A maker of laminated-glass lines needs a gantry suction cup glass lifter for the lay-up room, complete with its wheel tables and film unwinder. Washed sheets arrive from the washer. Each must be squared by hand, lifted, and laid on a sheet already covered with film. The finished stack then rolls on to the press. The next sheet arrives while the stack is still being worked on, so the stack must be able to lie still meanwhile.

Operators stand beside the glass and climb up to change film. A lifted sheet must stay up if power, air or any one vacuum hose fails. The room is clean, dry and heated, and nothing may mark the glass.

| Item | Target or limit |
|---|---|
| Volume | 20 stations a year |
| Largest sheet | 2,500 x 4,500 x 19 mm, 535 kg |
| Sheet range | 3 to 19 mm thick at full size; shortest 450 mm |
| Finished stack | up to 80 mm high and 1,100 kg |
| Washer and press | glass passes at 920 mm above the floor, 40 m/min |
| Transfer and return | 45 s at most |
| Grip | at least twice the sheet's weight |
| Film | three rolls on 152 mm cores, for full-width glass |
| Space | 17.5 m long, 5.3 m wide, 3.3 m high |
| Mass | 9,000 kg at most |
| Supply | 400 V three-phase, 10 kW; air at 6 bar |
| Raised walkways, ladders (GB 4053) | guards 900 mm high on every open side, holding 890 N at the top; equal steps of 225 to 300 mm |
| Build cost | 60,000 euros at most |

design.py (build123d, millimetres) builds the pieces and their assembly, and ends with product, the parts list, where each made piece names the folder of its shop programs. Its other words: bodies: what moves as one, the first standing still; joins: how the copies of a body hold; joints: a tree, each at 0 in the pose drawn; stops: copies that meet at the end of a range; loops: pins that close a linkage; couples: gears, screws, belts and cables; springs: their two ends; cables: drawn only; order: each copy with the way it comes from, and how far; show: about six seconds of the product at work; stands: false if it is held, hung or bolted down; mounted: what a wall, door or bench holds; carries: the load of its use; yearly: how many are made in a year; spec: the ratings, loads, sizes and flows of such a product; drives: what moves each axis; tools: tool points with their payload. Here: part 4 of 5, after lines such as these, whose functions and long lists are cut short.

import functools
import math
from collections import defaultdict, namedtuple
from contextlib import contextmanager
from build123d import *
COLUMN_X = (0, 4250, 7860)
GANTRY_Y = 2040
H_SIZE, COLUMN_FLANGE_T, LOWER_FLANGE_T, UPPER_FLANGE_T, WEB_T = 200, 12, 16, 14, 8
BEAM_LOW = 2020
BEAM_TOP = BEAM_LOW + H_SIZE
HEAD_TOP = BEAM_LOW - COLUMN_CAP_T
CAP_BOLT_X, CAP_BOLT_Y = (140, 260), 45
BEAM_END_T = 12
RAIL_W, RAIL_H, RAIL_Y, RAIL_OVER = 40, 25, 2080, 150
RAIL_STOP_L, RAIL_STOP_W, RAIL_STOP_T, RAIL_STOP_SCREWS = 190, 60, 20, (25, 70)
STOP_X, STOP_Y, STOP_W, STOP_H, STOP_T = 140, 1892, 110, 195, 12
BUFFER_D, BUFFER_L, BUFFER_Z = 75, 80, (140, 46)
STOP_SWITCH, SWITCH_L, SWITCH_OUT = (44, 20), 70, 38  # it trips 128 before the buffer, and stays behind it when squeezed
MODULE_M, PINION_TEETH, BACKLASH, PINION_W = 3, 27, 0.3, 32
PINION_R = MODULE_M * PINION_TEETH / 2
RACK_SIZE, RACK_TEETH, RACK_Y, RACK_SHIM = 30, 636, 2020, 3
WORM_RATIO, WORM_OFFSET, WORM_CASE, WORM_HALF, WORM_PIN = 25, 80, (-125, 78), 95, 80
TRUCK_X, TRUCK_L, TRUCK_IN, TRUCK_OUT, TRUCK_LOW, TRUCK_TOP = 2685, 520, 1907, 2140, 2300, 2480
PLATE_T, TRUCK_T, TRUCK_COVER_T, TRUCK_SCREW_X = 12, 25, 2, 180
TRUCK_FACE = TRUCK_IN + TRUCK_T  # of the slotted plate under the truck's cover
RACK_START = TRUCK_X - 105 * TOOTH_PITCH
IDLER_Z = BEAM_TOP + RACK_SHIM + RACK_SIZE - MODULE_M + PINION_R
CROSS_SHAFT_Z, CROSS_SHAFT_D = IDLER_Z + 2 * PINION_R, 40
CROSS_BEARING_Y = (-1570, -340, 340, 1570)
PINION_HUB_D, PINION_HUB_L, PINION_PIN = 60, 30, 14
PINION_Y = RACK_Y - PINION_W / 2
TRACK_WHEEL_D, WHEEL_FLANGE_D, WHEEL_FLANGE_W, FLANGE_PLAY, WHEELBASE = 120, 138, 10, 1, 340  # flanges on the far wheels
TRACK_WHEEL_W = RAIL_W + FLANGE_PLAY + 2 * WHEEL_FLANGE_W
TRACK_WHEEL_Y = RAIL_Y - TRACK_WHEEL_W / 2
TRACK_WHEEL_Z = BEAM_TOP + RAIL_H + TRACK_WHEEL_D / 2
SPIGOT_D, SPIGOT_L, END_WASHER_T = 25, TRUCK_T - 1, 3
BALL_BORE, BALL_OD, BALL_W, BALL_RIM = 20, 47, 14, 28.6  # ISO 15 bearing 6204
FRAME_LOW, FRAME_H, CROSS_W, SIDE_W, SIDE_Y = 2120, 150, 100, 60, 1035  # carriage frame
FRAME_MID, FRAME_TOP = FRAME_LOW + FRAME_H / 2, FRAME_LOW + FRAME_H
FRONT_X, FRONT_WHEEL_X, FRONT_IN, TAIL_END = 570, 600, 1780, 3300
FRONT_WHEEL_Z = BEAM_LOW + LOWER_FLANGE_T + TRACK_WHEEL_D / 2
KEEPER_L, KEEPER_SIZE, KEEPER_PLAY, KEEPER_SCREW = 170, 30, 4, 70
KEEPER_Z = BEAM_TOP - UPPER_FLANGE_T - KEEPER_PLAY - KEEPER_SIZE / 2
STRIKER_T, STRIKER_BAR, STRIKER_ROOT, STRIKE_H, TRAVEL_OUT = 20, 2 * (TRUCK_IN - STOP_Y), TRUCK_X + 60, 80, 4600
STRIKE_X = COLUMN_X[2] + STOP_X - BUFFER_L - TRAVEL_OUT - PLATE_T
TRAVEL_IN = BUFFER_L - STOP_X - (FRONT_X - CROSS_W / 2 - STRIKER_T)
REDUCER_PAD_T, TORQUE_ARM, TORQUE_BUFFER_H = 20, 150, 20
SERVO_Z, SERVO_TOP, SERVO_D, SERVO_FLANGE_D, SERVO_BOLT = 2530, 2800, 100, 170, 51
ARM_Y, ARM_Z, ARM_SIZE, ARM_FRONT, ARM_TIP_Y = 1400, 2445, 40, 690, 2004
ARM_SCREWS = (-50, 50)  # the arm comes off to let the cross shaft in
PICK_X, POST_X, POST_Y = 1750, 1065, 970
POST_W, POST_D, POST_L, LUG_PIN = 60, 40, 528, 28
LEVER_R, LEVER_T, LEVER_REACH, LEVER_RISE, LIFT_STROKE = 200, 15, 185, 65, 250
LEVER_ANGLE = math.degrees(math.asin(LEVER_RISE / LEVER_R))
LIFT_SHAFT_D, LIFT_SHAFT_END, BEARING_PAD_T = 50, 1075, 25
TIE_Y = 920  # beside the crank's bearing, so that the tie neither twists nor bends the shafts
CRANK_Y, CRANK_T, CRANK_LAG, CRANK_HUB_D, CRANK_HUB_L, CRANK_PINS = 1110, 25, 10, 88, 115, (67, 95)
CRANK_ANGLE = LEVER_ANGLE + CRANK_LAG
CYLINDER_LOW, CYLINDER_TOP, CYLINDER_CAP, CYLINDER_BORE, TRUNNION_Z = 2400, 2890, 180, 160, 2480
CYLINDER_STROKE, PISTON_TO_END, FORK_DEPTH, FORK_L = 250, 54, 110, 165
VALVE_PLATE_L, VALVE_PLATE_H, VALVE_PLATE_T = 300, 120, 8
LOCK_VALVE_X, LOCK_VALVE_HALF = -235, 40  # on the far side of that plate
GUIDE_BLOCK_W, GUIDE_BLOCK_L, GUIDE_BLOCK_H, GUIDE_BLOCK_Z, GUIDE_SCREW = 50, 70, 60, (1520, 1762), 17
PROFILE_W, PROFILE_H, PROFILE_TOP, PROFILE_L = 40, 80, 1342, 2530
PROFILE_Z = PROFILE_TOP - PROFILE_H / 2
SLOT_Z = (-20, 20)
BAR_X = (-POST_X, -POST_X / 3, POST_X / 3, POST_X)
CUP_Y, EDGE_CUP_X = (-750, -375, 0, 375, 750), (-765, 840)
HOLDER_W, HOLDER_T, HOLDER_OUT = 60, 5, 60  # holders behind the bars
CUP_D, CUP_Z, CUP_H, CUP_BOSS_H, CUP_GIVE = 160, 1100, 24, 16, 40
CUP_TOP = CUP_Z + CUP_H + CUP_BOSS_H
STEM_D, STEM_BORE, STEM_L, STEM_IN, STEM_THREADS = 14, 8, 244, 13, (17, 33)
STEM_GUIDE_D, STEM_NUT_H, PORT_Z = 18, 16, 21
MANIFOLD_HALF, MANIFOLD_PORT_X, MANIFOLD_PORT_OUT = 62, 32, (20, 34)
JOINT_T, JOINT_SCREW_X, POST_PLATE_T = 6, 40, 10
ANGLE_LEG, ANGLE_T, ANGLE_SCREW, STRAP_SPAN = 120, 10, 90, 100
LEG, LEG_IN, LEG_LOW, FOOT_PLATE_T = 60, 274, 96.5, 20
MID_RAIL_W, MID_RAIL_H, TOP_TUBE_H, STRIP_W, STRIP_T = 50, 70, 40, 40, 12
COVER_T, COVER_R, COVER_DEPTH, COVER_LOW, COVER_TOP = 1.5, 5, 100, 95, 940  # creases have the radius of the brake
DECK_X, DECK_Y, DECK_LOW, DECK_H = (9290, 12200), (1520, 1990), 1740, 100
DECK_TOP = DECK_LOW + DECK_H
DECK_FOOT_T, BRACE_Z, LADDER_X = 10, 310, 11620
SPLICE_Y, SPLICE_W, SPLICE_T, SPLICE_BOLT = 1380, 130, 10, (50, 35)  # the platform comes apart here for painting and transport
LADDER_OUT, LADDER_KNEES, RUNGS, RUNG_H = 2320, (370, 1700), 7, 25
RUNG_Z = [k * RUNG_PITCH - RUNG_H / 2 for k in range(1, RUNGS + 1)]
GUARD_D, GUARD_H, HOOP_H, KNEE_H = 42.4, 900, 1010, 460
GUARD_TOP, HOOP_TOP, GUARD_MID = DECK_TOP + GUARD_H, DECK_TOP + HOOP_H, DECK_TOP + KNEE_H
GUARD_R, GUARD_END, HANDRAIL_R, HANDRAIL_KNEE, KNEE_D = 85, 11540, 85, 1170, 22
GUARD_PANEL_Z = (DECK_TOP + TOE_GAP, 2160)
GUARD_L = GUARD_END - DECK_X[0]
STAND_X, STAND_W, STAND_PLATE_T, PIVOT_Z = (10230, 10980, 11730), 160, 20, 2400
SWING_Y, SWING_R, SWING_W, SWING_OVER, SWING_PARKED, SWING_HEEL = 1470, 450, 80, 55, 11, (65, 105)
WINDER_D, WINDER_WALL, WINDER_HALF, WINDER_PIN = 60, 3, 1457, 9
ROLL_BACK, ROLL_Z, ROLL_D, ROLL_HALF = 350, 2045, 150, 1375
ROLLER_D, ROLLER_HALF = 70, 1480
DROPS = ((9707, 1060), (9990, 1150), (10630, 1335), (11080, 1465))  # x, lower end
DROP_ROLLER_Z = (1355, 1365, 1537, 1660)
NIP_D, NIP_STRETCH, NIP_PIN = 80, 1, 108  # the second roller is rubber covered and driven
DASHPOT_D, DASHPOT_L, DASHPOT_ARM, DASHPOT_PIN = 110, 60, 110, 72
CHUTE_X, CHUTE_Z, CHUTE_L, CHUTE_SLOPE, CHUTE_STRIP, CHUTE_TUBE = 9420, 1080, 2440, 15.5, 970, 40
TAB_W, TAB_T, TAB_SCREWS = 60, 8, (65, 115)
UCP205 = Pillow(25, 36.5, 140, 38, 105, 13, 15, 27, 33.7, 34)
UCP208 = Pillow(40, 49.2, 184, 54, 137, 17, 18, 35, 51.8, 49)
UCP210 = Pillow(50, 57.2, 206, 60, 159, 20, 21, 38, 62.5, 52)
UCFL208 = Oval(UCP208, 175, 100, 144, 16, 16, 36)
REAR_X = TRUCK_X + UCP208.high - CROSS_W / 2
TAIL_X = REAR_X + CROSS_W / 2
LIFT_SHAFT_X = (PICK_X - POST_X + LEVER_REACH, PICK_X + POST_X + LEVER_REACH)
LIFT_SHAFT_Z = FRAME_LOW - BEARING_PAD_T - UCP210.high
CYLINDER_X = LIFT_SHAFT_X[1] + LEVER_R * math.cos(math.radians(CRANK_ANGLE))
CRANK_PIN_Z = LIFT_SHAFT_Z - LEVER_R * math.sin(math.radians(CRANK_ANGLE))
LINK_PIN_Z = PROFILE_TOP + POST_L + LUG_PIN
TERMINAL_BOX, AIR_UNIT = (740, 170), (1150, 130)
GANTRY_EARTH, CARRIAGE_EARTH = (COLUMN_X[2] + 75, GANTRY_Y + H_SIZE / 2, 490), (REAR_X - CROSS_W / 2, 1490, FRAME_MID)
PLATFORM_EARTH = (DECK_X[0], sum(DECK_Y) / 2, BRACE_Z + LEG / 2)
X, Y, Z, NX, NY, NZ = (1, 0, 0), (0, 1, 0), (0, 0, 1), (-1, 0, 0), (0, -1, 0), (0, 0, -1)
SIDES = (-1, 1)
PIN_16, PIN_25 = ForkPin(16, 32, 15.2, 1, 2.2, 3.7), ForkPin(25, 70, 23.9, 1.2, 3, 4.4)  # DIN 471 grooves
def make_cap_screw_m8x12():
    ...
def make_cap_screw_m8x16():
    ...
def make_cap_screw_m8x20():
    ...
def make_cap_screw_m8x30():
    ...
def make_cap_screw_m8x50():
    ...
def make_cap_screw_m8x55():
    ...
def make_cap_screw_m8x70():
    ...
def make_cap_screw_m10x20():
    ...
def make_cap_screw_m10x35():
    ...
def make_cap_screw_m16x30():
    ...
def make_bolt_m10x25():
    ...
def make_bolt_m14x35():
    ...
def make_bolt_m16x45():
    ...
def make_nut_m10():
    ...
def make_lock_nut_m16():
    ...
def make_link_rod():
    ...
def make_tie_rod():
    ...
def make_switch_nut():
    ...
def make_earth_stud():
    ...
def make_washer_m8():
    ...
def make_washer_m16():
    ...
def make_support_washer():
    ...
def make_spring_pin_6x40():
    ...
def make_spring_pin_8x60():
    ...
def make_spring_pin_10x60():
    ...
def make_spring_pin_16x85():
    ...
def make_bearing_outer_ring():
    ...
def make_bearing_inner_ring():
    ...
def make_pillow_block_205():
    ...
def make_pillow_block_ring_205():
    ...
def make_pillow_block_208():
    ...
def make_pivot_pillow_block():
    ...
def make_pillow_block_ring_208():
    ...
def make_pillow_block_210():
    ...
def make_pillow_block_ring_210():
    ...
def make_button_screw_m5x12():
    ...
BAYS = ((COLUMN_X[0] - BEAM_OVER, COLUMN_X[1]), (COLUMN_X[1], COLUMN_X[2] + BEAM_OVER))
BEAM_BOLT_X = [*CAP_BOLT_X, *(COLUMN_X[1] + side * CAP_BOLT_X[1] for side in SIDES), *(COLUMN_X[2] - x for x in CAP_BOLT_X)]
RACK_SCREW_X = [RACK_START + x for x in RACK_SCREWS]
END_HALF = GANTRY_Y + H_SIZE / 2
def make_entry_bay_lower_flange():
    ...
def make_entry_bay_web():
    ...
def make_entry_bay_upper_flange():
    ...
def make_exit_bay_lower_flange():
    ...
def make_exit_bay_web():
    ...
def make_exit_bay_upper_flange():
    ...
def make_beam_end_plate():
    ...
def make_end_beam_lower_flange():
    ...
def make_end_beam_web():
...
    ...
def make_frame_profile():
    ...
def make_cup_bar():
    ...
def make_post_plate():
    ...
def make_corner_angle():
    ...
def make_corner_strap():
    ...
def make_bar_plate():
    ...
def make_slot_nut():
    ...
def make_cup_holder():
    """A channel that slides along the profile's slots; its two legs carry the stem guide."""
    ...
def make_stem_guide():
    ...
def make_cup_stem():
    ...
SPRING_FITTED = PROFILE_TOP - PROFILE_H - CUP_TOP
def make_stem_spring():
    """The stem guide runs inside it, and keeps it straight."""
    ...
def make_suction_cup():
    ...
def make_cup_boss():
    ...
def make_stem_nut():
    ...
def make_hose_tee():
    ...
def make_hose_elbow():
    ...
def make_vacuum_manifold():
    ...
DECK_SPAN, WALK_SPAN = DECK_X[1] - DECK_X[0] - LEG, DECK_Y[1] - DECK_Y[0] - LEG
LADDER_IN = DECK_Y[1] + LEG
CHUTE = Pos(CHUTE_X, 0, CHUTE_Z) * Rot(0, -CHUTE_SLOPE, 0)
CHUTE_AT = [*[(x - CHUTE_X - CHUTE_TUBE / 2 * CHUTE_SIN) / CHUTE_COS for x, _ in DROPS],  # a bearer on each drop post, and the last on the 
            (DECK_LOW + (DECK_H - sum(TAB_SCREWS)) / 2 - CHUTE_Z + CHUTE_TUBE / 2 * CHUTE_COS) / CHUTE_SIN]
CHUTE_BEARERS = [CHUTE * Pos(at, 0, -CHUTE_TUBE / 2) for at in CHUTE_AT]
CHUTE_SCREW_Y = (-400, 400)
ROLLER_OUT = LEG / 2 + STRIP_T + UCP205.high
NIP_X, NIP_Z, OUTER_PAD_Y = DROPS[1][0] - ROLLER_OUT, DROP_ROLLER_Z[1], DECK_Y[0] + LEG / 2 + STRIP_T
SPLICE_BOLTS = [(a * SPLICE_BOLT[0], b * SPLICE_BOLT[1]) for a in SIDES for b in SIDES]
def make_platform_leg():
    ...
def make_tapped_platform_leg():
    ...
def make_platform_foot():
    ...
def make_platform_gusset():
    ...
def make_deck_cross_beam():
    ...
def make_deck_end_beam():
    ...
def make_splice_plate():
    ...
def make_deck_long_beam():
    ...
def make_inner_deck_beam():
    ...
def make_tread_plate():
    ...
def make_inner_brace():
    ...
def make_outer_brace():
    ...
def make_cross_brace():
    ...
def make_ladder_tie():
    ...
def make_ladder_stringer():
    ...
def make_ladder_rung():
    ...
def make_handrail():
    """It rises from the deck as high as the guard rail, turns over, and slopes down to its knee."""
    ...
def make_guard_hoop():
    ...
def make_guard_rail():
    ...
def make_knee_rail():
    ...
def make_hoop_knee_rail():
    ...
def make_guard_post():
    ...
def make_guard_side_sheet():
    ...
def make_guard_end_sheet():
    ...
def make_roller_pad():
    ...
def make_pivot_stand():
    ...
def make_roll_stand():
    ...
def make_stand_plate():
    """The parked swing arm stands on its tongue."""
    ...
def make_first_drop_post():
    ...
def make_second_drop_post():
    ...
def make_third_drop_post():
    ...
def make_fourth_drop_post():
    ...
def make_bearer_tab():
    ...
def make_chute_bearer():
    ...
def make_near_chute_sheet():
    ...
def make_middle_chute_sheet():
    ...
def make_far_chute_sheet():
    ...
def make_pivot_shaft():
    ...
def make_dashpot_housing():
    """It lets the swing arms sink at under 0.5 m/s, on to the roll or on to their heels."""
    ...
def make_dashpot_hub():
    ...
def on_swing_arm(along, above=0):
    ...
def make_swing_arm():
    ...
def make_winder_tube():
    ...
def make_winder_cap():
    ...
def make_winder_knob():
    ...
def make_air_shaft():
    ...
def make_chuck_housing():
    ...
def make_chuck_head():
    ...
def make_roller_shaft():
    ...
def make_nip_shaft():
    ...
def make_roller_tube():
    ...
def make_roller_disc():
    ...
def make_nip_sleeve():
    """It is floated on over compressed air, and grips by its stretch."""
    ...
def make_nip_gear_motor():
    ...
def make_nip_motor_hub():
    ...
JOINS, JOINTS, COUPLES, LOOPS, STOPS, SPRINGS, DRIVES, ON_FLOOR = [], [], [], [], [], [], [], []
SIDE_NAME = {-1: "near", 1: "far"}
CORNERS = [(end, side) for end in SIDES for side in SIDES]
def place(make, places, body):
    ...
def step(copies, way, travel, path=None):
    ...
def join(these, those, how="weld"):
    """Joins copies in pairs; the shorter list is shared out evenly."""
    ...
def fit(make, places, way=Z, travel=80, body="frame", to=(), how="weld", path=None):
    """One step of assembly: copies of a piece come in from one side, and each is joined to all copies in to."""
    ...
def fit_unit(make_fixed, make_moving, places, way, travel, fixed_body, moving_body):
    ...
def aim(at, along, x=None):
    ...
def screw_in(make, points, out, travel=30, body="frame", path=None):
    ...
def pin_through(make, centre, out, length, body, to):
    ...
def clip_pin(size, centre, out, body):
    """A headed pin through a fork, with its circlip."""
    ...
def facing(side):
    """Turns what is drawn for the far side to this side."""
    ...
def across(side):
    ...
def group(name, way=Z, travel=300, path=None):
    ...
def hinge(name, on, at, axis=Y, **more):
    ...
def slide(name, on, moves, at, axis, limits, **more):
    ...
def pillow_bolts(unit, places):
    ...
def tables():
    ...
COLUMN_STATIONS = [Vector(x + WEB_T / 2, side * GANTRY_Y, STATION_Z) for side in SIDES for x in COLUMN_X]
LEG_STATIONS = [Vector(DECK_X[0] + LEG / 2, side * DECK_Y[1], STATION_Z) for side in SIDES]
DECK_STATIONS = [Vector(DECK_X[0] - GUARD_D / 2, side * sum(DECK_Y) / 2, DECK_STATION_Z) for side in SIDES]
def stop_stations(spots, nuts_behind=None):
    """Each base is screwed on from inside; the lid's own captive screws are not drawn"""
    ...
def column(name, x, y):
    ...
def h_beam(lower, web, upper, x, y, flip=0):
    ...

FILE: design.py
def gantry():
    for side in SIDES:
        for k, x in enumerate(COLUMN_X):
            column(f"{SIDE_NAME[side]} column {k + 1}", x, side * GANTRY_Y)
    for name, x, inward, buffer_z in (("entry", COLUMN_X[0], 1, BUFFER_Z[0]), ("exit", COLUMN_X[2], -1, BUFFER_Z[1])):
        stops = [Pos(x - inward * STOP_X, side * STOP_Y, BEAM_TOP) * facing(inward) for side in SIDES]
        with group(f"{name} end beam"):
            beam = h_beam(make_end_beam_lower_flange, make_end_beam_web, make_end_beam_upper_flange, x - inward * H_SIZE, 0)
            fit(make_end_beam_stiffener, [Pos(x - inward * (H_SIZE - WEB_T / 2), side * GANTRY_Y, BEAM_LOW + LOWER_FLANGE_T) * facing(inward) for side in SIDES],
                (inward, 0, 0), 110, to=beam)
            plates = fit(make_stop_plate, stops, to=beam[2:])
            join(fit(make_stop_gusset, [stop * Pos(-STOP_T, 0, 0) for stop in stops], Z, 200, to=beam[2:]), plates)
            screw_in(make_buffer, [(stop * Pos(0, 0, buffer_z)).position for stop in stops], (inward, 0, 0))
            for make, back in ((make_overtravel_switch, SWITCH_L - SWITCH_OUT), (make_switch_nut, 0)):
                screw_in(make, [(stops[inward > 0] * Pos(-back, -STOP_SWITCH[0], STOP_SWITCH[1])).position], (inward, 0, 0), SWITCH_L)
        screw_in(make_cap_screw_m16x30, [(x - inward * bolt, a * GANTRY_Y + b * CAP_BOLT_Y, HEAD_TOP) for bolt in CAP_BOLT_X for a in SIDES for b in SIDES], NZ)
    for side in SIDES:
        y = side * GANTRY_Y
        rail_ends = [Pos(x - inward * RAIL_OVER, side * RAIL_Y, BEAM_TOP + RAIL_H / 2) * facing(inward) for x, inward in zip(COLUMN_X[::2], (1, -1))]
        with group(f"{SIDE_NAME[side]} long beam"):
            first = h_beam(make_entry_bay_lower_flange, make_entry_bay_web, make_entry_bay_upper_flange, BAYS[0][0], y, 90 - 90 * side)
            second = h_beam(make_exit_bay_lower_flange, make_exit_bay_web, make_exit_bay_upper_flange, BAYS[1][0], y, 90 - 90 * side)
            join(first, second)
            fit(make_beam_end_plate, (BAYS[0][0] - BEAM_END_T / 2, y, BEAM_LOW), NX, to=first)
            fit(make_beam_end_plate, (BAYS[1][1] + BEAM_END_T / 2, y, BEAM_LOW), X, to=second)
            fit(make_tapped_track_rail if side < 0 else make_track_rail, rail_ends[0], to=first[2:])
            fit(make_track_rail, rail_ends[1], to=second[2:])
            fit(make_rack_shim, [(x, side * RACK_Y, BEAM_TOP) for x in RACK_SCREW_X])
            fit(make_rack, (RACK_START, side * RACK_Y, BEAM_TOP + RACK_SHIM))
            screw_in(make_cap_screw_m8x30, [(x, side * RACK_Y, BEAM_TOP - UPPER_FLANGE_T) for x in RACK_SCREW_X], NZ)
            if side < 0:
                fit(make_rail_end_block, rail_ends[0] * Pos(0, 0, (RAIL_H + RAIL_STOP_T) / 2))
                screw_in(make_cap_screw_m10x35, [(rail_ends[0] * Pos(x, 0, RAIL_H / 2 + RAIL_STOP_T)).position for x in RAIL_STOP_SCREWS], Z, 40)
        screw_in(make_cap_screw_m16x30, [(x, y + b * CAP_BOLT_Y, HEAD_TOP) for x in BEAM_BOLT_X for b in SIDES], NZ, 280)
    with group("terminal box", Y):
        fit(make_terminal_box, aim((COLUMN_X[2], END_HALF, TERMINAL_BOX[0]), Y, Z))
        fit(make_emergency_stop, aim((COLUMN_X[2], END_HALF + 114, TERMINAL_BOX[0]), Y), Y, 60)
        fit(make_stop_button_nut, aim((COLUMN_X[2], END_HALF + 107, TERMINAL_BOX[0]), Y), NY, 120)
    fit(make_air_service_unit, aim((COLUMN_X[2], END_HALF, AIR_UNIT[0]), Y, Z), Y)
    screw_in(make_cap_screw_m8x12, [(COLUMN_X[2], END_HALF + 4, z + end * half) for z, half in (TERMINAL_BOX, AIR_UNIT) for end in SIDES], Y)
    stop_stations(COLUMN_STATIONS)


LOCK_VALVE = Vector(CYLINDER_X + LOCK_VALVE_X, CRANK_Y + TRUNNION_HALF + 1 + PLATE_T + VALVE_PLATE_T, TRUNNION_Z + VALVE_PLATE_H / 2)


def carriage_frame():
    weld_on = functools.partial(fit, body="carriage")
    rear = weld_on(make_rear_beam, (REAR_X, 0, FRAME_MID))
    sides = weld_on(make_side_member, [(FRONT_X + CROSS_W / 2, side * SIDE_Y, FRAME_MID) for side in SIDES], NX, to=rear)
    front = weld_on(make_front_beam, (FRONT_X, 0, FRAME_MID), NX, to=sides)
    tails = weld_on(make_tail_member, [(TAIL_X, side * SIDE_Y, FRAME_MID) for side in SIDES], X, to=rear)
    join(weld_on(make_bearing_pad, [(x, side * SIDE_Y, FRAME_LOW - BEARING_PAD_T / 2) for x in LIFT_SHAFT_X for side in SIDES], NZ), sides + tails)
    bearer = weld_on(make_cylinder_bearer, (TAIL_X, 2 * CRANK_Y - SIDE_Y, FRAME_MID), X, to=rear)
    cheeks = [(CYLINDER_X, CRANK_Y + side * (TRUNNION_HALF + 1 + PLATE_T / 2), TRUNNION_Z) for side in SIDES]
    plates = weld_on(make_trunnion_cheek, cheeks)
    join(plates, tails[1:] + bearer)
    weld_on(make_valve_plate, (CYLINDER_X, LOCK_VALVE.Y - VALVE_PLATE_T, TRUNNION_Z), Y, to=plates[1:])
    fore, aft, strike_z = [], [], BEAM_TOP + BUFFER_Z[1]
    for side in SIDES:
        truck = weld_on(make_truck_plate, (TRUCK_X, side * (TRUCK_IN + TRUCK_T / 2), CROSS_SHAFT_Z), across(side), to=rear)
        bar = weld_on(make_rear_striker, (STRIKER_ROOT, side * STOP_Y, strike_z), across(-side), to=truck)
        aft += weld_on(make_strike_plate, (STRIKE_X + PLATE_T / 2, side * STOP_Y, strike_z), X, to=bar)
        plate = weld_on(make_front_wheel_plate, (FRONT_WHEEL_X, side * (FRONT_IN + TRUCK_T / 2), FRONT_WHEEL_Z), across(side), to=front)
        fore += weld_on(make_front_striker, Pos(FRONT_X - (CROSS_W + STRIKER_T) / 2, side * STOP_Y, FRAME_MID) * facing(side), NX, to=front + plate)
    weld_on(make_bearing_upright, [(TAIL_X + 10, y, CROSS_SHAFT_Z) for y in CROSS_BEARING_Y], X, to=rear)
    weld_on(make_reducer_pad, (TRUCK_X, 0, FRAME_TOP + REDUCER_PAD_T / 2), to=rear)
    weld_on(make_earth_stud, aim(CARRIAGE_EARTH, NX), NX, to=rear)
    for side, at, plate in zip(SIDES, cheeks, plates):
        fit(make_trunnion_bush, at, across(side), 20, "carriage", [plate], "press")
    STOPS.extend([{"joint": "travel", "at": TRAVEL_IN, "between": [fore[0], "Buffer-1"]}, {"joint": "travel", "at": TRAVEL_OUT, "between": [aft[0], "Buffer-3"]}])


def tow_arm():
    weld_on = functools.partial(fit, body="carriage")
    with group("tow arm", Z, 400):
        stand = weld_on(make_tow_arm_stand, (TAIL_X + ARM_SIZE / 2, ARM_Y, FRAME_MID))
        arm = weld_on(make_tow_arm, (ARM_FRONT, ARM_Y, ARM_Z + ARM_SIZE / 2), to=stand)
        tray = weld_on(make_cable_tray, (ARM_FRONT, ARM_Y, ARM_Z + ARM_SIZE), to=arm)
        weld_on(make_tray_gusset, (ARM_FRONT + 4, ARM_Y + ARM_SIZE / 2, ARM_Z), NX, to=arm + tray)
    screw_in(make_cap_screw_m8x55, [(TAIL_X + ARM_SIZE, ARM_Y, FRAME_MID + z) for z in ARM_SCREWS], X, 60, "carriage")


def stub_wheel(name, make_axle, make_wheel, width, x, side, plate_y, seat_y, z, path=None):
    """A wheel or pinion on two ball bearings, on an axle that is screwed to its plate from inside."""
    out = across(side)

    def on_axis(y, way=out):
        return aim((x, side * y, z), way, NZ)

    with group(f"{name} set", out, 60, path):
        fit(make_axle, on_axis(plate_y + TRUCK_T - SPIGOT_L), body="carriage")
        with group(name, out, 70):
            wheel = fit(make_wheel, on_axis(seat_y), body=name)
            rings = fit_unit(make_bearing_inner_ring, make_bearing_outer_ring, on_axis(seat_y), across(-side), 20, "carriage", name)[1]
            for make, y in [(make_wheel_spacer, 0)] if width == TRACK_WHEEL_W else [(make_support_washer, 0), (make_support_washer, 2)]:
                fit(make, on_axis(seat_y + BALL_W + y), out, width, "carriage")
            rings += fit_unit(make_bearing_inner_ring, make_bearing_outer_ring, on_axis(seat_y + width - BALL_W), out, 20, "carriage", name)[1]
            join(rings, wheel, "press")
        fit(make_washer_m8, on_axis(seat_y + width), out, 20, "carriage")
        fit(make_cap_screw_m8x16, on_axis(seat_y + width + END_WASHER_T), out, 20, "carriage")
    fit(make_washer_m16, on_axis(plate_y, across(-side)), across(-side), 20, "carriage")
    fit(make_cap_screw_m16x30, on_axis(plate_y - 5, across(-side)), across(-side), 35, "carriage")
    hinge(name, "carriage", (x, side * seat_y, z))
    return wheel[0]

def travel_drive():
    pinions = []
    for side in SIDES:
        for k, end in enumerate(SIDES):
            name = f"{SIDE_NAME[side]} truck wheel {k + 1}"
            wheel = stub_wheel(name, make_wheel_axle, make_track_wheel if side > 0 else make_front_wheel, TRACK_WHEEL_W,
                               TRUCK_X + end * WHEELBASE / 2, side, TRUCK_IN, TRACK_WHEEL_Y, TRACK_WHEEL_Z)
            COUPLES.append({"follows": name, "drive": "travel", "between": [wheel, "Tapped track rail-1" if side < 0 else "Track rail-2"], "friction": True})
        name = f"{SIDE_NAME[side]} rack pinion"
        pinions.append(stub_wheel(name, make_pinion_axle, make_rack_pinion, PINION_W, TRUCK_X, side, TRUCK_IN, PINION_Y, IDLER_Z))
        COUPLES.append({"follows": name, "drive": "travel", "ratio": math.degrees(1 / PINION_R), "between": [pinions[-1], f"Rack-{1 + (side > 0)}"]})
    centre, worm_at = (TRUCK_X, 0, CROSS_SHAFT_Z), (TRUCK_X - WORM_OFFSET, 0, SERVO_Z)
    body, blocks = "cross shaft", [Pos(TRUCK_X, y, CROSS_SHAFT_Z) * Rot(0, -90, 0) for y in CROSS_BEARING_Y]
    with group(body):
        hub, worm = place(make_worm_wheel, centre, body), place(make_worm, worm_at, "servo rotor")
        step(place(make_worm_gearbox_case, centre, "carriage") + hub + worm, Z, 80)
        for side, (inner, outer) in zip(SIDES, (blocks[1::-1], blocks[2:])):
            out, end_y = across(side), PINION_Y + PINION_W + PINION_HUB_L
            with group(f"{SIDE_NAME[side]} cross shaft", out, 120):
                shaft = fit(make_cross_shaft, Pos(centre) * facing(side), body=body)
                rings = fit_unit(make_pillow_block_208, make_pillow_block_ring_208, inner, across(-side), 400, "carriage", body)[1]
                rings += fit_unit(make_pillow_block_208, make_pillow_block_ring_208, outer, out, 550, "carriage", body)[1]
                rings += fit_unit(make_truck_bearing, make_truck_bearing_ring, aim((TRUCK_X, side * TRUCK_FACE, CROSS_SHAFT_Z), out, X), out, 150, "carriage", body)[1]
                join(rings, shaft, "clamp")
                pinion = fit(make_drive_pinion, aim((TRUCK_X, side * end_y, CROSS_SHAFT_Z), across(-side), NZ), out, 80, body)
                pin_through(make_spring_pin_10x60, (TRUCK_X, side * (end_y - PINION_PIN), CROSS_SHAFT_Z), Z, 60, body, pinion + shaft)
            pin_through(make_spring_pin_10x60, (TRUCK_X, side * WORM_PIN, CROSS_SHAFT_Z), Z, 60, body, hub + shaft)
    for side in SIDES:
        screw_in(make_bolt_m14x35, [(TRUCK_X + end * UCFL208.bolts / 2, side * (TRUCK_FACE + UCFL208.foot), CROSS_SHAFT_Z) for end in SIDES], across(side), 40, "carriage")
    screw_in(make_bolt_m14x35, pillow_bolts(UCP208, blocks), NX, 40, "carriage")
    screw_in(make_cap_screw_m10x35, [(TRUCK_X - TORQUE_ARM, 0, FRAME_TOP + REDUCER_PAD_T + TORQUE_BUFFER_H)], Z, 40, "carriage")
    servo, rotor = fit_unit(make_servo_motor, make_servo_rotor, worm_at, Z, 50, "carriage", "servo rotor")
    join(worm, rotor, "clamp")  # keyed; the collar is inside the gearbox and not drawn
    screw_in(make_cap_screw_m8x20, [(worm_at[0] + a * SERVO_BOLT, b * SERVO_BOLT, SERVO_Z + 10) for a in SIDES for b in SIDES], Z, 25, "carriage")
    for side in SIDES:
        fit(make_truck_cover, Pos(TRUCK_X, side * TRUCK_OUT, TRUCK_LOW) * facing(side), Z, 200, "carriage")
        screw_in(make_button_screw_m5x12, [(TRUCK_X + end * TRUCK_SCREW_X, side * (TRUCK_IN + TRUCK_T / 2), TRUCK_TOP) for end in SIDES], Z, 15, "carriage")
    hinge("cross shaft", "carriage", centre)
    hinge("servo rotor", "carriage", worm_at, Z)
    COUPLES.extend([{"follows": "cross shaft", "drive": "far rack pinion", "ratio": -1, "between": pinion + pinions[1:]},
                    {"follows": "servo rotor", "drive": "cross shaft", "ratio": WORM_RATIO, "between": worm + hub, "unit": True}])
    DRIVES.append({"joint": "travel", "by": servo + rotor, "rated": 1100, "peak": 3300, "speed": 500, "brake": True})


def lift_shafts():
    """Two lever shafts, tied together, keep the four posts level; the cylinder turns the rear one."""
    sin, cos = (f(math.radians(LEVER_ANGLE)) for f in (math.sin, math.cos))
    tie_pins = [Vector(x + LEVER_R * sin, TIE_Y, LIFT_SHAFT_Z + LEVER_R * cos) for x in LIFT_SHAFT_X]
    fit(make_tie_rod, aim(tie_pins[1] - (70, 0, 0), X), X, 2100, "tie rod")
    for pin, inward in zip(tie_pins, (1, -1)):
        fit(make_lock_nut_m16, aim(pin + (inward * 96, 0, 0), (inward, 0, 0)), (-inward, 0, 0), 40, "tie rod")
        fit(make_long_clevis, Pos(pin) * Rot(0, 90 * inward, 0), (-inward, 0, 0), 40, "tie rod")
    for name, make, x, pin in zip(("front lift shaft", "rear lift shaft"), (make_front_lift_shaft, make_rear_lift_shaft), LIFT_SHAFT_X, tie_pins):
        blocks = [Pos(x, side * SIDE_Y, LIFT_SHAFT_Z) * Rot(0, 180, 0) for side in SIDES]
        with group(name, NZ, 200):
            shaft = fit(make, (x, 0, LIFT_SHAFT_Z), body=name)
            for y, turn, way in ((TIE_Y, 90, Y), (POST_Y, 180, Y), (-POST_Y, 180, NY)):
                where = Pos(x, y, LIFT_SHAFT_Z) * Rot(0, LEVER_ANGLE - turn, 0)
                lever = fit(make_lift_lever, where, way, 300, name, shaft)
                fit(make_link_bush, where * Pos(LEVER_R, 0, 0), way, 20, name, lever, "press")
            for side, where in zip(SIDES, blocks):
                join(fit_unit(make_pillow_block_210, make_pillow_block_ring_210, where, across(side), 200, "carriage", name)[1], shaft, "clamp")
        screw_in(make_bolt_m16x45, pillow_bolts(UCP210, blocks), NZ, 50, "carriage")
        clip_pin(PIN_16, pin, Y, "tie rod")
        hinge(name, "carriage", (x, 0, LIFT_SHAFT_Z))
    hinge("tie rod", "rear lift shaft", tie_pins[1])
    LOOPS.append({"between": ["tie rod", "front lift shaft"], "at": tie_pins[0], "axis": Y})
    crank_pin, trunnion = (CYLINDER_X, CRANK_Y, CRANK_PIN_Z), (CYLINDER_X, CRANK_Y, TRUNNION_Z)
    with group("crank", Y, 130):
        hub = fit(make_crank_hub, aim((x, LIFT_SHAFT_END, LIFT_SHAFT_Z), Y, X), body=name)
        crank = fit(make_crank, Pos(x, CRANK_Y, LIFT_SHAFT_Z) * Rot(0, CRANK_ANGLE, 0), NY, 60, name, hub)
        fit(make_crank_bush, crank_pin, NY, 30, name, crank, "press")
    for y in CRANK_PINS:
        pin_through(make_spring_pin_16x85, (x, LIFT_SHAFT_END + y, LIFT_SHAFT_Z), X, 85, name, hub + shaft)
    with group("lift cylinder", Z, 720):
        cylinder = place(make_lift_cylinder, trunnion, "lift cylinder") + place(make_piston_rod, crank_pin, "piston rod")
        step(cylinder, Z, 0)
        fit(make_rod_fork, crank_pin, NZ, 60, "piston rod")
    for side in SIDES:
        screw_in(make_trunnion_screw, [(CYLINDER_X, CRANK_Y + side * TRUNNION_HALF, TRUNNION_Z)], across(side), 50, "lift cylinder")
    clip_pin(PIN_25, crank_pin, Y, "piston rod")
    hinge("lift cylinder", "carriage", trunnion)
    slide("piston", "lift cylinder", "piston rod", trunnion, Z, [-PISTON_TO_END, CYLINDER_STROKE - PISTON_TO_END])
    LOOPS.append({"between": ["piston rod", "rear lift shaft"], "at": crank_pin, "axis": Y})
    # The cylinder drives through crank, shafts and links, and its rod lock is the brake; the force is that at the frame
    DRIVES.append({"joint": "lift", "by": cylinder, "rated": 9000, "peak": 9900, "speed": 80, "brake": True})


def hanger_posts():
    for end, side in CORNERS:
        x, y, row = PICK_X + end * POST_X, side * POST_Y, "front" if end < 0 else "rear"
        name = f"{SIDE_NAME[side]} {row}"
        low = Vector(x, y, LINK_PIN_Z)
        high = Vector(x + LEVER_REACH - math.sqrt(LEVER_R ** 2 - LEVER_RISE ** 2), y, LIFT_SHAFT_Z + LEVER_RISE)
        with group(f"{name} post", NZ, 300):
            post = fit(make_post, Pos(x, y, PROFILE_TOP) * facing(side), body="suction frame")
            lug = fit(make_post_lug, low, body="suction frame", to=post)
            fit(make_post_plate, (x, y + side * (POST_D + POST_PLATE_T) / 2, PROFILE_Z), across(side), body="suction frame", to=post)
            fit(make_link_bush, low, across(side), 20, "suction frame", lug, "press")
            seats = [Pos(x, side * SIDE_Y, z) * facing(side) for z in GUIDE_BLOCK_Z]
            blocks = fit(make_guide_block, seats, across(side), body="suction frame")
            join(fit(make_guide_bush, seats, Z, 70, "suction frame"), blocks, "press")
            screw_in(make_cap_screw_m8x55, [(x + a * GUIDE_SCREW, y - side * POST_D / 2, z + GUIDE_BLOCK_H / 2) for z in GUIDE_BLOCK_Z for a in SIDES],
                     across(-side), 60, "suction frame")
        link, lean = f"{name} link", Rot(0, math.degrees(math.atan2(high.X - low.X, high.Z - low.Z)), 0)
        with group(link, path=[(-52, 0, 0), (0, 0, -500)]):
            fit(make_link_rod, Pos(low) * lean * Pos(0, 0, 136), body=link)
            fit(make_lock_nut_m16, Pos(low) * lean * Pos(0, 0, 64), (low - high).normalized(), 40, link)
            fit(make_short_clevis, Pos(low) * lean, (low - high).normalized(), 40, link)
            fit(make_long_clevis, Pos(high) * lean * Rot(0, 180, 0), (high - low).normalized(), 40, link)
        for centre in (low, high):
            clip_pin(PIN_16, centre, across(-side), link)
        hinge(link, "suction frame", low)
        LOOPS.append({"between": [link, f"{row} lift shaft"], "at": high, "axis": Y})


BAR_HOLDERS = [aim((PICK_X + x + PROFILE_W / 2, y, PROFILE_Z), X, Y) for x in BAR_X for y in CUP_Y]
EDGE_HOLDERS = {side: [aim((PICK_X + x, side * (POST_Y - PROFILE_W / 2), PROFILE_Z), across(-side), X) for x in EDGE_CUP_X] for side in SIDES}
CUPS = [tuple((holder * Pos(0, 0, HOLDER_OUT)).position)[:2] for holder in BAR_HOLDERS + EDGE_HOLDERS[-1] + EDGE_HOLDERS[1]]
LINE_ENDS = {5: NY, 6: Y, 11: Y, 20: NY, 21: X, 22: NX, 23: X, 24: NX}  # the last cup of each hose, and the side that it is fed from
MANIFOLDS = {side: aim((PICK_X, side * (POST_Y - PROFILE_W / 2), PROFILE_Z + SLOT_Z[0]), across(-side), X) for side in SIDES}


def cup_holders(places, end=1):
    """Each holder is clamped to its profile by two slot nuts, which slide in from this end."""
    body, face = "suction frame", Plane(places[0])
    fit(make_slot_nut, [where * Pos(0, z, 0) for where in places for z in SLOT_Z], face.x_dir * end, PROFILE_L - 400, body)
    holders = fit(make_cup_holder, places, face.z_dir, body=body)
    fit(make_cap_screw_m8x16, [where * Pos(0, z, HOLDER_T) for where in places for z in SLOT_Z], face.z_dir, 90, body)
    return holders


def corner_screws(end, side):
    """The places of a corner's slot nuts, in the cup bar and in the long profile: two for the angle, then one for the strap."""
    x, y, under = PICK_X + end * POST_X, side * POST_Y, PROFILE_TOP - PROFILE_H
    heel_x, heel_y = x + end * PROFILE_W / 2, y - side * PROFILE_W / 2
    return ([*[aim((heel_x, heel_y - side * ANGLE_SCREW, PROFILE_Z + z), (end, 0, 0), Y) for z in SLOT_Z], aim((x, y - side * STRAP_SPAN, under), NZ, Y)],
            [*[aim((heel_x + end * ANGLE_SCREW, heel_y, PROFILE_Z + z), across(-side), X) for z in SLOT_Z], aim((x, y, under), NZ, X)])


def frame_corner(end, side):
    body, x, y = "suction frame", PICK_X + end * POST_X, side * POST_Y
    fit(make_slot_nut, corner_screws(end, side)[1], (end, 0, 0), 270, body)
    fit(make_corner_angle, aim((x + end * PROFILE_W / 2, y - side * PROFILE_W / 2, PROFILE_Z), (0, 0, -end * side), (end, 0, 0)), Z, 100, body)
    fit(make_corner_strap, Pos(x, y, PROFILE_TOP - PROFILE_H - JOINT_T / 2) * facing(side), NZ, 20, body)
    for *angle, strap in corner_screws(end, side):
        fit(make_cap_screw_m8x20, [where * Pos(0, 0, ANGLE_T) for where in angle], Plane(angle[0]).z_dir, 25, body)
        fit(make_cap_screw_m8x16, strap * Pos(0, 0, JOINT_T), NZ, 20, body)


def suction_frame():
    body, face = "suction frame", POST_Y + PROFILE_W / 2
    nuts = {end: [(PICK_X + end * POST_X + a * JOINT_SCREW_X, PROFILE_Z + z) for a in SIDES for z in SLOT_Z] for end in SIDES}
    with group(body, NZ, 110):
        fit(make_cup_bar, [Pos(PICK_X + x, 0, PROFILE_Z) * Rot(0, 0, 90) for x in BAR_X], body=body)
        holders = cup_holders(BAR_HOLDERS)
        for side in SIDES:
            out, manifold = across(side), MANIFOLDS[side]
            fit(make_slot_nut, [where for end in SIDES for where in corner_screws(end, side)[0]], out, 120, body)
            fit(make_frame_profile, (PICK_X, side * POST_Y, PROFILE_Z), out, body=body)
            fit(make_slot_nut, [manifold * Pos(end * MANIFOLD_HALF, 0, 0) for end in SIDES], X, PROFILE_L - 400, body)
            fit(make_vacuum_manifold, manifold, across(-side), body=body)
            fit(make_cap_screw_m8x16, [manifold * Pos(end * MANIFOLD_HALF, 0, JOINT_T) for end in SIDES], across(-side), 60, body)
            fit(make_bar_plate, [(PICK_X + x, side * (face + JOINT_T / 2), PROFILE_Z) for x in BAR_X[1:3]], out, body=body)
            screw_in(make_cap_screw_m8x70, [(PICK_X + x, side * (face + JOINT_T), PROFILE_Z + z) for x in BAR_X[1:3] for z in SLOT_Z], out, 75, body)
            for end, where in zip(SIDES, EDGE_HOLDERS[side]):
                holders += cup_holders([where], end)
                fit(make_slot_nut, [aim((x, side * face, z), out, X) for x, z in nuts[end]], (end, 0, 0), 270, body)
                frame_corner(end, side)
        join(fit(make_stem_guide, [(*at, PROFILE_TOP) for at in CUPS], NZ, 90, body), holders, "glue")  # retaining compound
        for k, (x, y) in enumerate(CUPS, 1):
            stem, stem_low = f"cup {k}", CUP_TOP - STEM_IN
            with group(stem, NZ, 200):
                fit(make_cup_stem, (x, y, stem_low), body=stem)
                boss = fit_unit(make_suction_cup, make_cup_boss, (x, y, CUP_Z), NZ, 20, stem, stem)[1]
                spring = fit(make_stem_spring, (x, y, CUP_TOP), Z, 240, body)
            stop = fit(make_stem_nut, (x, y, PROFILE_TOP), Z, 35, stem)
            fit(make_hose_elbow if k in LINE_ENDS else make_hose_tee, aim((x, y, PROFILE_TOP + STEM_NUT_H), Z, Vector(LINE_ENDS.get(k, Y)).cross(Vector(Z))), Z, 20, stem)
            slide(stem, body, stem, (x, y, PROFILE_Z), Z, [0, CUP_GIVE])
            SPRINGS.append({"copy": spring[0], "from": [body, (x, y, CUP_TOP + SPRING_FITTED)], "to": [stem, (x, y, CUP_TOP)]})
            STOPS.extend({"joint": stem, "at": at, "between": [copy[0], f"Stem guide-{k}"]} for at, copy in ((0, stop), (CUP_GIVE, boss)))
    for side in SIDES:
        head_y = side * (face + POST_PLATE_T)
        screw_in(make_cap_screw_m8x70, [(PICK_X + x, head_y, PROFILE_Z + z) for x in BAR_X[::3] for z in SLOT_Z], across(side), 75, body)
        screw_in(make_cap_screw_m8x20, [(x, head_y, z) for x, z in nuts[-1] + nuts[1]], across(side), 25, body)


def guide_rods():
    for (end, side), member in zip(CORNERS, ("Side member-1", "Side member-2", "Tail member-1", "Tail member-2")):
        at = (PICK_X + end * POST_X, side * SIDE_Y, FRAME_MID)
        guide = fit(make_guide_rod, at, Z, 1000, "carriage")
        pin_through(make_spring_pin_8x60, at, across(-side), 60, "carriage", guide + [member])


def carriage():
    slide("travel", "frame", "carriage", (TRUCK_X, 0, BEAM_TOP + RAIL_H), X, [TRAVEL_IN, TRAVEL_OUT])
    slide("lift", "carriage", "suction frame", (PICK_X - POST_X, -SIDE_Y, GUIDE_BLOCK_Z[1]), Z, [-LIFT_STROKE / 2 - LEVER_RISE, LIFT_STROKE / 2 - LEVER_RISE])
    with group("carriage", Z, 600):
        carriage_frame()
        travel_drive()
        tow_arm()
        face = REAR_X - CROSS_W / 2
        units = (make_vacuum_alarm, make_junction_box, make_lift_valve, make_vacuum_ejector, *[make_vacuum_reservoir] * 2, *[make_grip_valve] * 2)
        for make, (y, _) in zip(units, BEAM_UNITS):
            fit(make, aim((face, y, FRAME_MID), NX, Y), NX, body="carriage")
        screw_in(make_cap_screw_m8x12, [(face - 4, y + side * half, FRAME_MID) for y, half in BEAM_UNITS for side in SIDES], NX, 20, "carriage")
        fit(make_lock_valve, aim(LOCK_VALVE, Y, X), Y, body="carriage")
        screw_in(make_cap_screw_m8x12, [LOCK_VALVE + (side * LOCK_VALVE_HALF, 4, 0) for side in SIDES], Y, 20, "carriage")
        lift_shafts()
    for side in SIDES:  # the front wheels run inside the beams, on the lower flanges
        name = f"{SIDE_NAME[side]} front wheel"
        wheel = stub_wheel(name, make_wheel_axle, make_front_wheel, TRACK_WHEEL_W, FRONT_WHEEL_X, side, FRONT_IN, TRACK_WHEEL_Y + FRONT_IN - TRUCK_IN, FRONT_WHEEL_Z,
                           path=[(0, side * (SPIGOT_L + 3), 0), (200, 0, 0), (0, -side * 250, 0)])
        COUPLES.append({"follows": name, "drive": "travel", "between": [wheel, f"Entry bay lower flange-{1 + (side > 0)}"], "friction": True})
        fit(make_flange_keeper, (TRUCK_X, side * (TRUCK_FACE + KEEPER_SIZE / 2), KEEPER_Z), body="carriage", path=[(-400, 0, 0), (0, -side * 100, 0)])
        screw_in(make_cap_screw_m8x50, [(TRUCK_X + end * KEEPER_SCREW, side * TRUCK_IN, KEEPER_Z) for end in SIDES], across(-side), 60, "carriage")
    hanger_posts()
    suction_frame()
    guide_rods()


def platform_side(side):
    """Legs, walkway, ladder and guard of one side; gives the inner long beam."""
    out, (inner_y, outer_y), middle_y = across(side), (side * y for y in DECK_Y), side * sum(DECK_Y) / 2
    start, beam_z = DECK_X[0] + LEG / 2, DECK_LOW + DECK_H / 2
    end_beams = fit(make_deck_end_beam, [Pos(x, 0, beam_z) * facing(side) for x in DECK_X])
    inner = fit(make_inner_deck_beam, Pos(start, inner_y, beam_z) * Rot(90 - 90 * side, 0, 0), Z, 120, to=end_beams)
    outer = fit(make_deck_long_beam, (start, outer_y, beam_z), Z, 120, to=end_beams)
    join(fit(make_splice_plate, [(x, side * (SPLICE_Y + SPLICE_T / 2), beam_z) for x in DECK_X], across(-side)), end_beams)
    fit(make_tread_plate, [(start + 1 + k * DECK_SPAN / 2, middle_y, DECK_TOP - 14) for k in (0, 1)], to=inner + outer)
    spots = [(x, y) for x in DECK_X for y in (inner_y, outer_y)] + [(LADDER_X, outer_y)]
    legs = [fit(make_tapped_platform_leg if at == (DECK_X[0], outer_y) else make_platform_leg, (*at, DECK_FOOT_T), NZ)[0] for at in spots]
    join(legs, [end_beams[0]] * 2 + [end_beams[1]] * 2 + outer)
    feet = fit(make_platform_foot, [(*at, 0) for at in spots], NZ)
    join(feet, legs)
    ON_FLOOR.extend(feet)
    for turns, beams in (((0, 0, 180, 180), (inner + outer) * 2), ((-90 * side,) * 4, end_beams)):
        gussets = fit(make_platform_gusset, [Pos(*at, DECK_LOW) * Rot(0, 0, turn) * Pos(LEG / 2, 0, 0) for at, turn in zip(spots, turns)], NZ)
        join(legs[:4], gussets)
        join(beams, gussets)
    fit(make_inner_brace, (start, inner_y, BRACE_Z), out, to=legs[0:3:2])
    fit(make_outer_brace, (start, outer_y, BRACE_Z), out, to=legs[1::3])
    braces = fit(make_cross_brace, [(x, middle_y, BRACE_Z) for x in DECK_X])
    join(braces, legs[:4])
    if side > 0:
        fit(make_earth_stud, PLATFORM_EARTH, to=braces[:1])
    ladder_x = (LADDER_X, DECK_X[1])
    ties = fit(make_ladder_tie, [Pos(x, outer_y + side * LEG / 2, BRACE_Z) * facing(side) for x in ladder_x], out)
    join(ties, [legs[4], legs[3]])
    stringers = fit(make_ladder_stringer, [Pos(x, side * LADDER_IN, 0) * facing(side) for x in ladder_x], out)
    join(stringers * 2, ties + outer + end_beams[1:])
    lean = (LADDER_OUT - LADDER_IN) / (LADDER_KNEES[1] - LADDER_KNEES[0])
    fit(make_ladder_rung, [(LADDER_X, side * (LADDER_OUT - max(z - LADDER_KNEES[0], 0) * lean), z) for z in RUNG_Z], out, to=stringers)
    handrails = fit(make_handrail, [Pos(x, outer_y, 0) * facing(side) for x in ladder_x], out)
    join(handrails * 2, stringers + outer + end_beams[1:])
    with group(f"{SIDE_NAME[side]} hoop", Z, 80):
        hoop = fit(make_guard_hoop, (DECK_X[0], middle_y, DECK_TOP))
        fit(make_hoop_knee_rail, (DECK_X[0], middle_y, GUARD_MID), NZ, KNEE_H + KNEE_D, to=hoop)
    join(hoop, end_beams[:1])
    with group(f"{SIDE_NAME[side]} guard", path=[(GUARD_D / 2, 0, 0), (0, side * 80, 0)]):
        rail = fit(make_guard_rail, (DECK_X[0], outer_y, DECK_TOP))
        knee = fit(make_knee_rail, (DECK_X[0], outer_y, GUARD_MID), NX, to=rail)
        posts = fit(make_guard_post, [(DECK_X[0] + k * GUARD_L / 3, outer_y, DECK_TOP) for k in (1, 2)], NZ, to=knee)
    join(rail + knee, hoop)
    join(rail + posts, outer)
    fit(make_guard_side_sheet, (DECK_X[0], outer_y - side * (GUARD_D / 2 + 1), GUARD_PANEL_Z[0]), across(-side), to=hoop + rail)
    fit(make_guard_end_sheet, (DECK_X[0] - GUARD_D / 2 - 1, middle_y, GUARD_PANEL_Z[0]), NX, to=hoop)
    return inner


def roller(name, x, z, driven=False):
    """A welded roller in two pillow blocks, whose slots set it parallel; gives its shaft."""
    blocks = [Pos(x, side * DECK_Y[0], z) * Rot(0, -90, 0) for side in SIDES]
    with group(name, NX, 100):
        shaft = fit(make_nip_shaft if driven else make_roller_shaft, (x, 0, z), body=name)
        discs = [fit(make_roller_disc, (x, side * (ROLLER_HALF - 8), z), across(side), 240, name, shaft)[0] for side in SIDES]
        tube = fit(make_roller_tube, (x, 0, z), NY, 3200, name, discs)
        if driven:
            fit(make_nip_sleeve, (x, 0, z), NY, 3200, name, tube, "press")
        for side, where in zip(SIDES, blocks):
            join(fit_unit(make_pillow_block_205, make_pillow_block_ring_205, where, across(side), 220, "frame", name)[1], shaft, "clamp")
    for side, where in zip(SIDES, blocks):
        screw_in(make_bolt_m10x25, pillow_bolts(UCP205, [where]), NX, path=[(-26, 0, 0), (0, side * 300, 0)])
    hinge(name, "frame", (x, 0, z))
    return shaft

def roll_station(k, x):
    """A film roll's shaft in its chucks, and the winder that is swung over onto the roll, which turns it, to take up the interleaf."""
    roll, swing, winder = f"film roll {k}", f"swing arms {k}", f"winder {k}"
    with group(roll, Z, 800):
        core = fit(make_air_shaft, (x - ROLL_BACK, 0, ROLL_Z), body=roll)
        seats = [Pos(x - ROLL_BACK, side * DECK_Y[0], ROLL_Z) * facing(side) for side in SIDES]
        for side, where in zip(SIDES, seats):
            housing, head = fit_unit(make_chuck_housing, make_chuck_head, where, across(side), 60, "frame", roll)
    hinge(roll, "frame", (x - ROLL_BACK, 0, ROLL_Z), holds_by=housing + head)
    tip_x, tip_z = (a + b for a, b in zip((x, PIVOT_Z), on_swing_arm(SWING_R)))
    with group(swing, Z, 200):
        shaft = fit(make_pivot_shaft, (x, 0, PIVOT_Z), body=swing)
        for side in SIDES:
            arm = fit(make_swing_arm, (x, side * SWING_Y, PIVOT_Z), across(side), 100, swing, shaft)
            seats.append(Pos(x, side * DECK_Y[0], PIVOT_Z))
            join(fit_unit(make_pivot_pillow_block, make_pillow_block_ring_208, seats[-1], across(side), 80, "frame", swing)[1], shaft, "clamp")
        with group(winder, Z, 100):
            tube = fit(make_winder_tube, (tip_x, 0, tip_z), body=winder)
            for side in SIDES:
                fit(make_winder_cap, aim((tip_x, side * WINDER_HALF, tip_z), across(side)), across(side), 30, winder, tube, "press")
        for side in SIDES:
            screw_in(make_winder_knob, [(tip_x, side * (SWING_Y + PLATE_T / 2), tip_z)], across(side), 45, swing)
    screw_in(make_bolt_m14x35, pillow_bolts(UCP208, seats), Z, 40)
    hub = fit_unit(make_dashpot_housing, make_dashpot_hub, (x, OUTER_PAD_Y, PIVOT_Z), Y, 100, "frame", swing)[1]
    screw_in(make_cap_screw_m10x20, [(x + end * UCP205.bolts / 2, OUTER_PAD_Y + 10, PIVOT_Z - DASHPOT_ARM) for end in SIDES], Y, 25)
    pin_through(make_spring_pin_8x60, (x, OUTER_PAD_Y + DASHPOT_PIN, PIVOT_Z), Z, 60, swing, hub + shaft)
    down, gap = PIVOT_Z - ROLL_Z, (ROLL_D + WINDER_D) / 2
    apart = math.hypot(ROLL_BACK, down)
    over = SWING_PARKED - 180 - math.degrees(math.atan2(down, ROLL_BACK) - math.acos((SWING_R ** 2 + apart ** 2 - gap ** 2) / (2 * SWING_R * apart)))
    hinge(swing, "frame", (x, 0, PIVOT_Z), range=[over, 0], after={f"swing arms {ahead}": over for ahead in range(1, k)})
    hinge(winder, swing, (tip_x, 0, tip_z))
    STOPS.extend([{"joint": swing, "at": 0, "between": [arm[0], f"Stand plate-{2 * len(STAND_X) + k}"]},
                  {"joint": swing, "at": over, "between": tube + core}])


def platform():
    """Two welded side frames, each 1 m wide; the cross beams and the chute's bearers are bolted between them on site."""
    pad, beam_z = (LEG + STRIP_T) / 2, DECK_LOW + DECK_H / 2
    for side in SIDES:
        with group(f"{SIDE_NAME[side]} side frame", across(side), 600):
            inner, y = platform_side(side), side * DECK_Y[0]
            for make, back, z in ((make_pivot_stand, 0, PIVOT_Z), (make_roll_stand, ROLL_BACK, ROLL_Z)):
                stands = fit(make, [(x - back, y, DECK_TOP) for x in STAND_X], to=inner)
                join(fit(make_stand_plate, [Pos(x - back, y, z - UCP208.high - STAND_PLATE_T / 2) * Rot(90 - 90 * side, 0, 0) for x in STAND_X]), stands)
                if side > 0 and make is make_pivot_stand:
                    join(fit(make_roller_pad, [aim((x, y + pad, z - DASHPOT_ARM), X, Y) for x in STAND_X], Y, 30), stands)
            makes = make_first_drop_post, make_second_drop_post, make_third_drop_post, make_fourth_drop_post
            drops = [fit(make, Pos(x, y, DECK_LOW) * facing(side), NZ, to=inner)[0] for make, (x, _) in zip(makes, DROPS)]
            join(fit(make_roller_pad, [(x - pad, y, z) for (x, _), z in zip(DROPS, DROP_ROLLER_Z)], NX, 30), drops)
            if side > 0:
                fit(make_roller_pad, Pos(DROPS[0][0], y + pad, NIP_Z) * Rot(0, 0, 90), Y, 30, to=drops[:1])
    for k, x in enumerate(DECK_X, 1):
        with group(f"deck cross beam {k}"):
            beam = fit(make_deck_cross_beam, (x, 0, beam_z))
            for side in SIDES:
                fit(make_splice_plate, (x, side * (SPLICE_Y - SPLICE_T / 2), beam_z), across(side), to=beam)
    for k, where in enumerate(CHUTE_BEARERS, 1):
        with group(f"chute bearer {k}", NZ, 150):
            bearer = fit(make_chute_bearer, where)
            for side in SIDES:
                fit(make_bearer_tab, Pos(where.position) * Pos(0, side * (DECK_Y[0] - (LEG + TAB_T) / 2), 0), across(side), to=bearer)
    for side in SIDES:
        for make, way in ((make_cap_screw_m10x35, -side), (make_nut_m10, side)):
            screw_in(make, [(x + a, side * SPLICE_Y + way * SPLICE_T, beam_z + z) for x in DECK_X for a, z in SPLICE_BOLTS], across(way), 40)
        screw_in(make_cap_screw_m8x16, [where.position + (0, side * (DECK_Y[0] - LEG / 2 - TAB_T), z) for where in CHUTE_BEARERS for z in TAB_SCREWS], across(-side), 20)


def unwinder():
    """The film is laid over the first roller and back round the driven one. They stand 208 apart and pinch nothing:
    the rubber drives by its wrap while the operators draw the film taut, and slips when they let go."""
    platform()
    for k, make in ((-1, make_near_chute_sheet), (0, make_middle_chute_sheet), (1, make_far_chute_sheet)):
        fit(make, CHUTE * Pos(0, k * CHUTE_STRIP, 0), Z, 1500)
    screw_in(make_button_screw_m5x12, [(CHUTE * Pos(at, k * CHUTE_STRIP + y, COVER_T)).position for at in CHUTE_AT[::2] for k in (-1, 0, 1) for y in CHUTE_SCREW_Y],
             Plane(CHUTE).z_dir, 15)
    names = "pressure roller", "film feed", "lower guide roller", "upper guide roller"
    shafts = {name: roller(name, x - ROLLER_OUT, z, name == "film feed") for name, (x, _), z in zip(names, DROPS, DROP_ROLLER_Z)}
    motor, hub = fit_unit(make_nip_gear_motor, make_nip_motor_hub, (NIP_X, OUTER_PAD_Y, NIP_Z), Y, 140, "frame", "film feed")
    screw_in(make_cap_screw_m10x20, [(DROPS[0][0], OUTER_PAD_Y + 10, NIP_Z + side * UCP205.bolts / 2) for side in SIDES], Y, 25)
    pin_through(make_spring_pin_6x40, (NIP_X, OUTER_PAD_Y + NIP_PIN, NIP_Z), NZ, 40, "film feed", hub + shafts["film feed"])
    DRIVES.append({"joint": "film feed", "by": motor + hub, "rated": 85, "peak": 130, "speed": 240})
    for k, x in reversed(list(enumerate(STAND_X, 1))):
        roll_station(k, x)
    stop_stations(LEG_STATIONS)
    stop_stations(DECK_STATIONS, nuts_behind=2)


tables()
gantry()
carriage()
unwinder()


# ---------------------------------------------------------------- cables and hoses
# The cabinet stands apart and is left out: its rails arrive at the plugs of the terminal box. Each 400 V cable has an earth core.
#   400 V 3~          isolator and 20 A breaker, then a 10 A breaker for each drive; the drive, set to its motor's current, trips on overload
#                     servo drive, 6 A peak, with safe torque off and brake output: servo motor, 4 x 1.5 + 2 x 0.75 mm2, and its encoder cable
#                     four inverters, 6 A peak: table motors, 4 x 1.5 mm2, and their encoder cables
#                     one inverter, 3 A peak: nip motor, 4 x 1.5 mm2, and its encoder cable; it runs only while the cabinet's foot switch is held
#   24 V DC, 5 A      2 A fuse, PLC inputs, 3 x 0.34 mm2 each
#                     2 A fuse, PLC output: the ball lift's valve on the air service unit
#                     2 A fuse, fieldbus module in the junction box: position sensor, ejector valve, two grip valves, three vacuum switches, alarm
#                     2 A fuse, through the safety relay to that module's second output group: lift valve and lock valve
#                     safety relay, two channels: the eleven emergency stops (4 x 0.5 mm2 each, put in series in the terminal box), the two
#                     overtravel switches, and the light curtains that the line must have round the gantry (left out with the cabinet).
#                     It stops the drives, takes their torque off, drops the brake and vents the rod lock; the grip valves stay as they are
#   plugs             power: 18 phases and 2 brake wires on 24 poles; signal: 9 inputs, 1 output and 6 supply wires on 25; safety: 4 stop,
#                     4 overtravel and 2 switched supply wires on 12; each of the six encoders and the fieldbus has a screened socket
#   earth, 6 mm2      from the terminal box to a stud on the gantry, the carriage, the platform and each table frame
#   air, 6 bar        air service unit: lift valve, lock valve and ejector by a 12 mm hose, the four jacks by two 8 mm hoses
#   vacuum            the ejector charges two circuits, each: check valve, reservoir, grip valve, hose, manifold and twelve cups, which alone
#                     hold twice the rated sheet. Under -60 kPa in either, the alarm sounds and the lift only lowers
# Leads and hoses end on the faces of their units: glands, plugs, port fittings, clips and the floor duct are left out

CABLES = []
SHEATH, EARTH, HOSE, CLEAR_HOSE = "#9a9da3 rubber", "#9db13a rubber", "#2f4f9f rubber", "clear"
LANE, CHAIN_D, CHAIN_R = 10, 34, 125


def on(body, *corners, radius=None):
    return [(body, Vector(corner), radius) for corner in corners]


def cable(d, finish, corners):
    """A cable through its corners, each rounded to its radius, or to four diameters."""
    ways = [(b[1] - a[1]).normalized() for a, b in zip(corners, corners[1:])]
    through = [(*corners[0][:2], ways[0])]
    for (body, at, radius), before, after in zip(corners[1:], ways, ways[1:]):
        turn = before.get_angle(after)
        reach = max((radius or 4 * d) * math.tan(math.radians(turn / 2)), 4)
        through += [(body, at - before * reach, before), (body, at + after * reach, after)] if turn > 0.1 else [(body, at, after)]
    through.append((*corners[-1][:2], ways[-1]))
    CABLES.append({"d": d, "finish": finish, "through": [[body, tuple(at), tuple(way)] for body, at, way in through]})
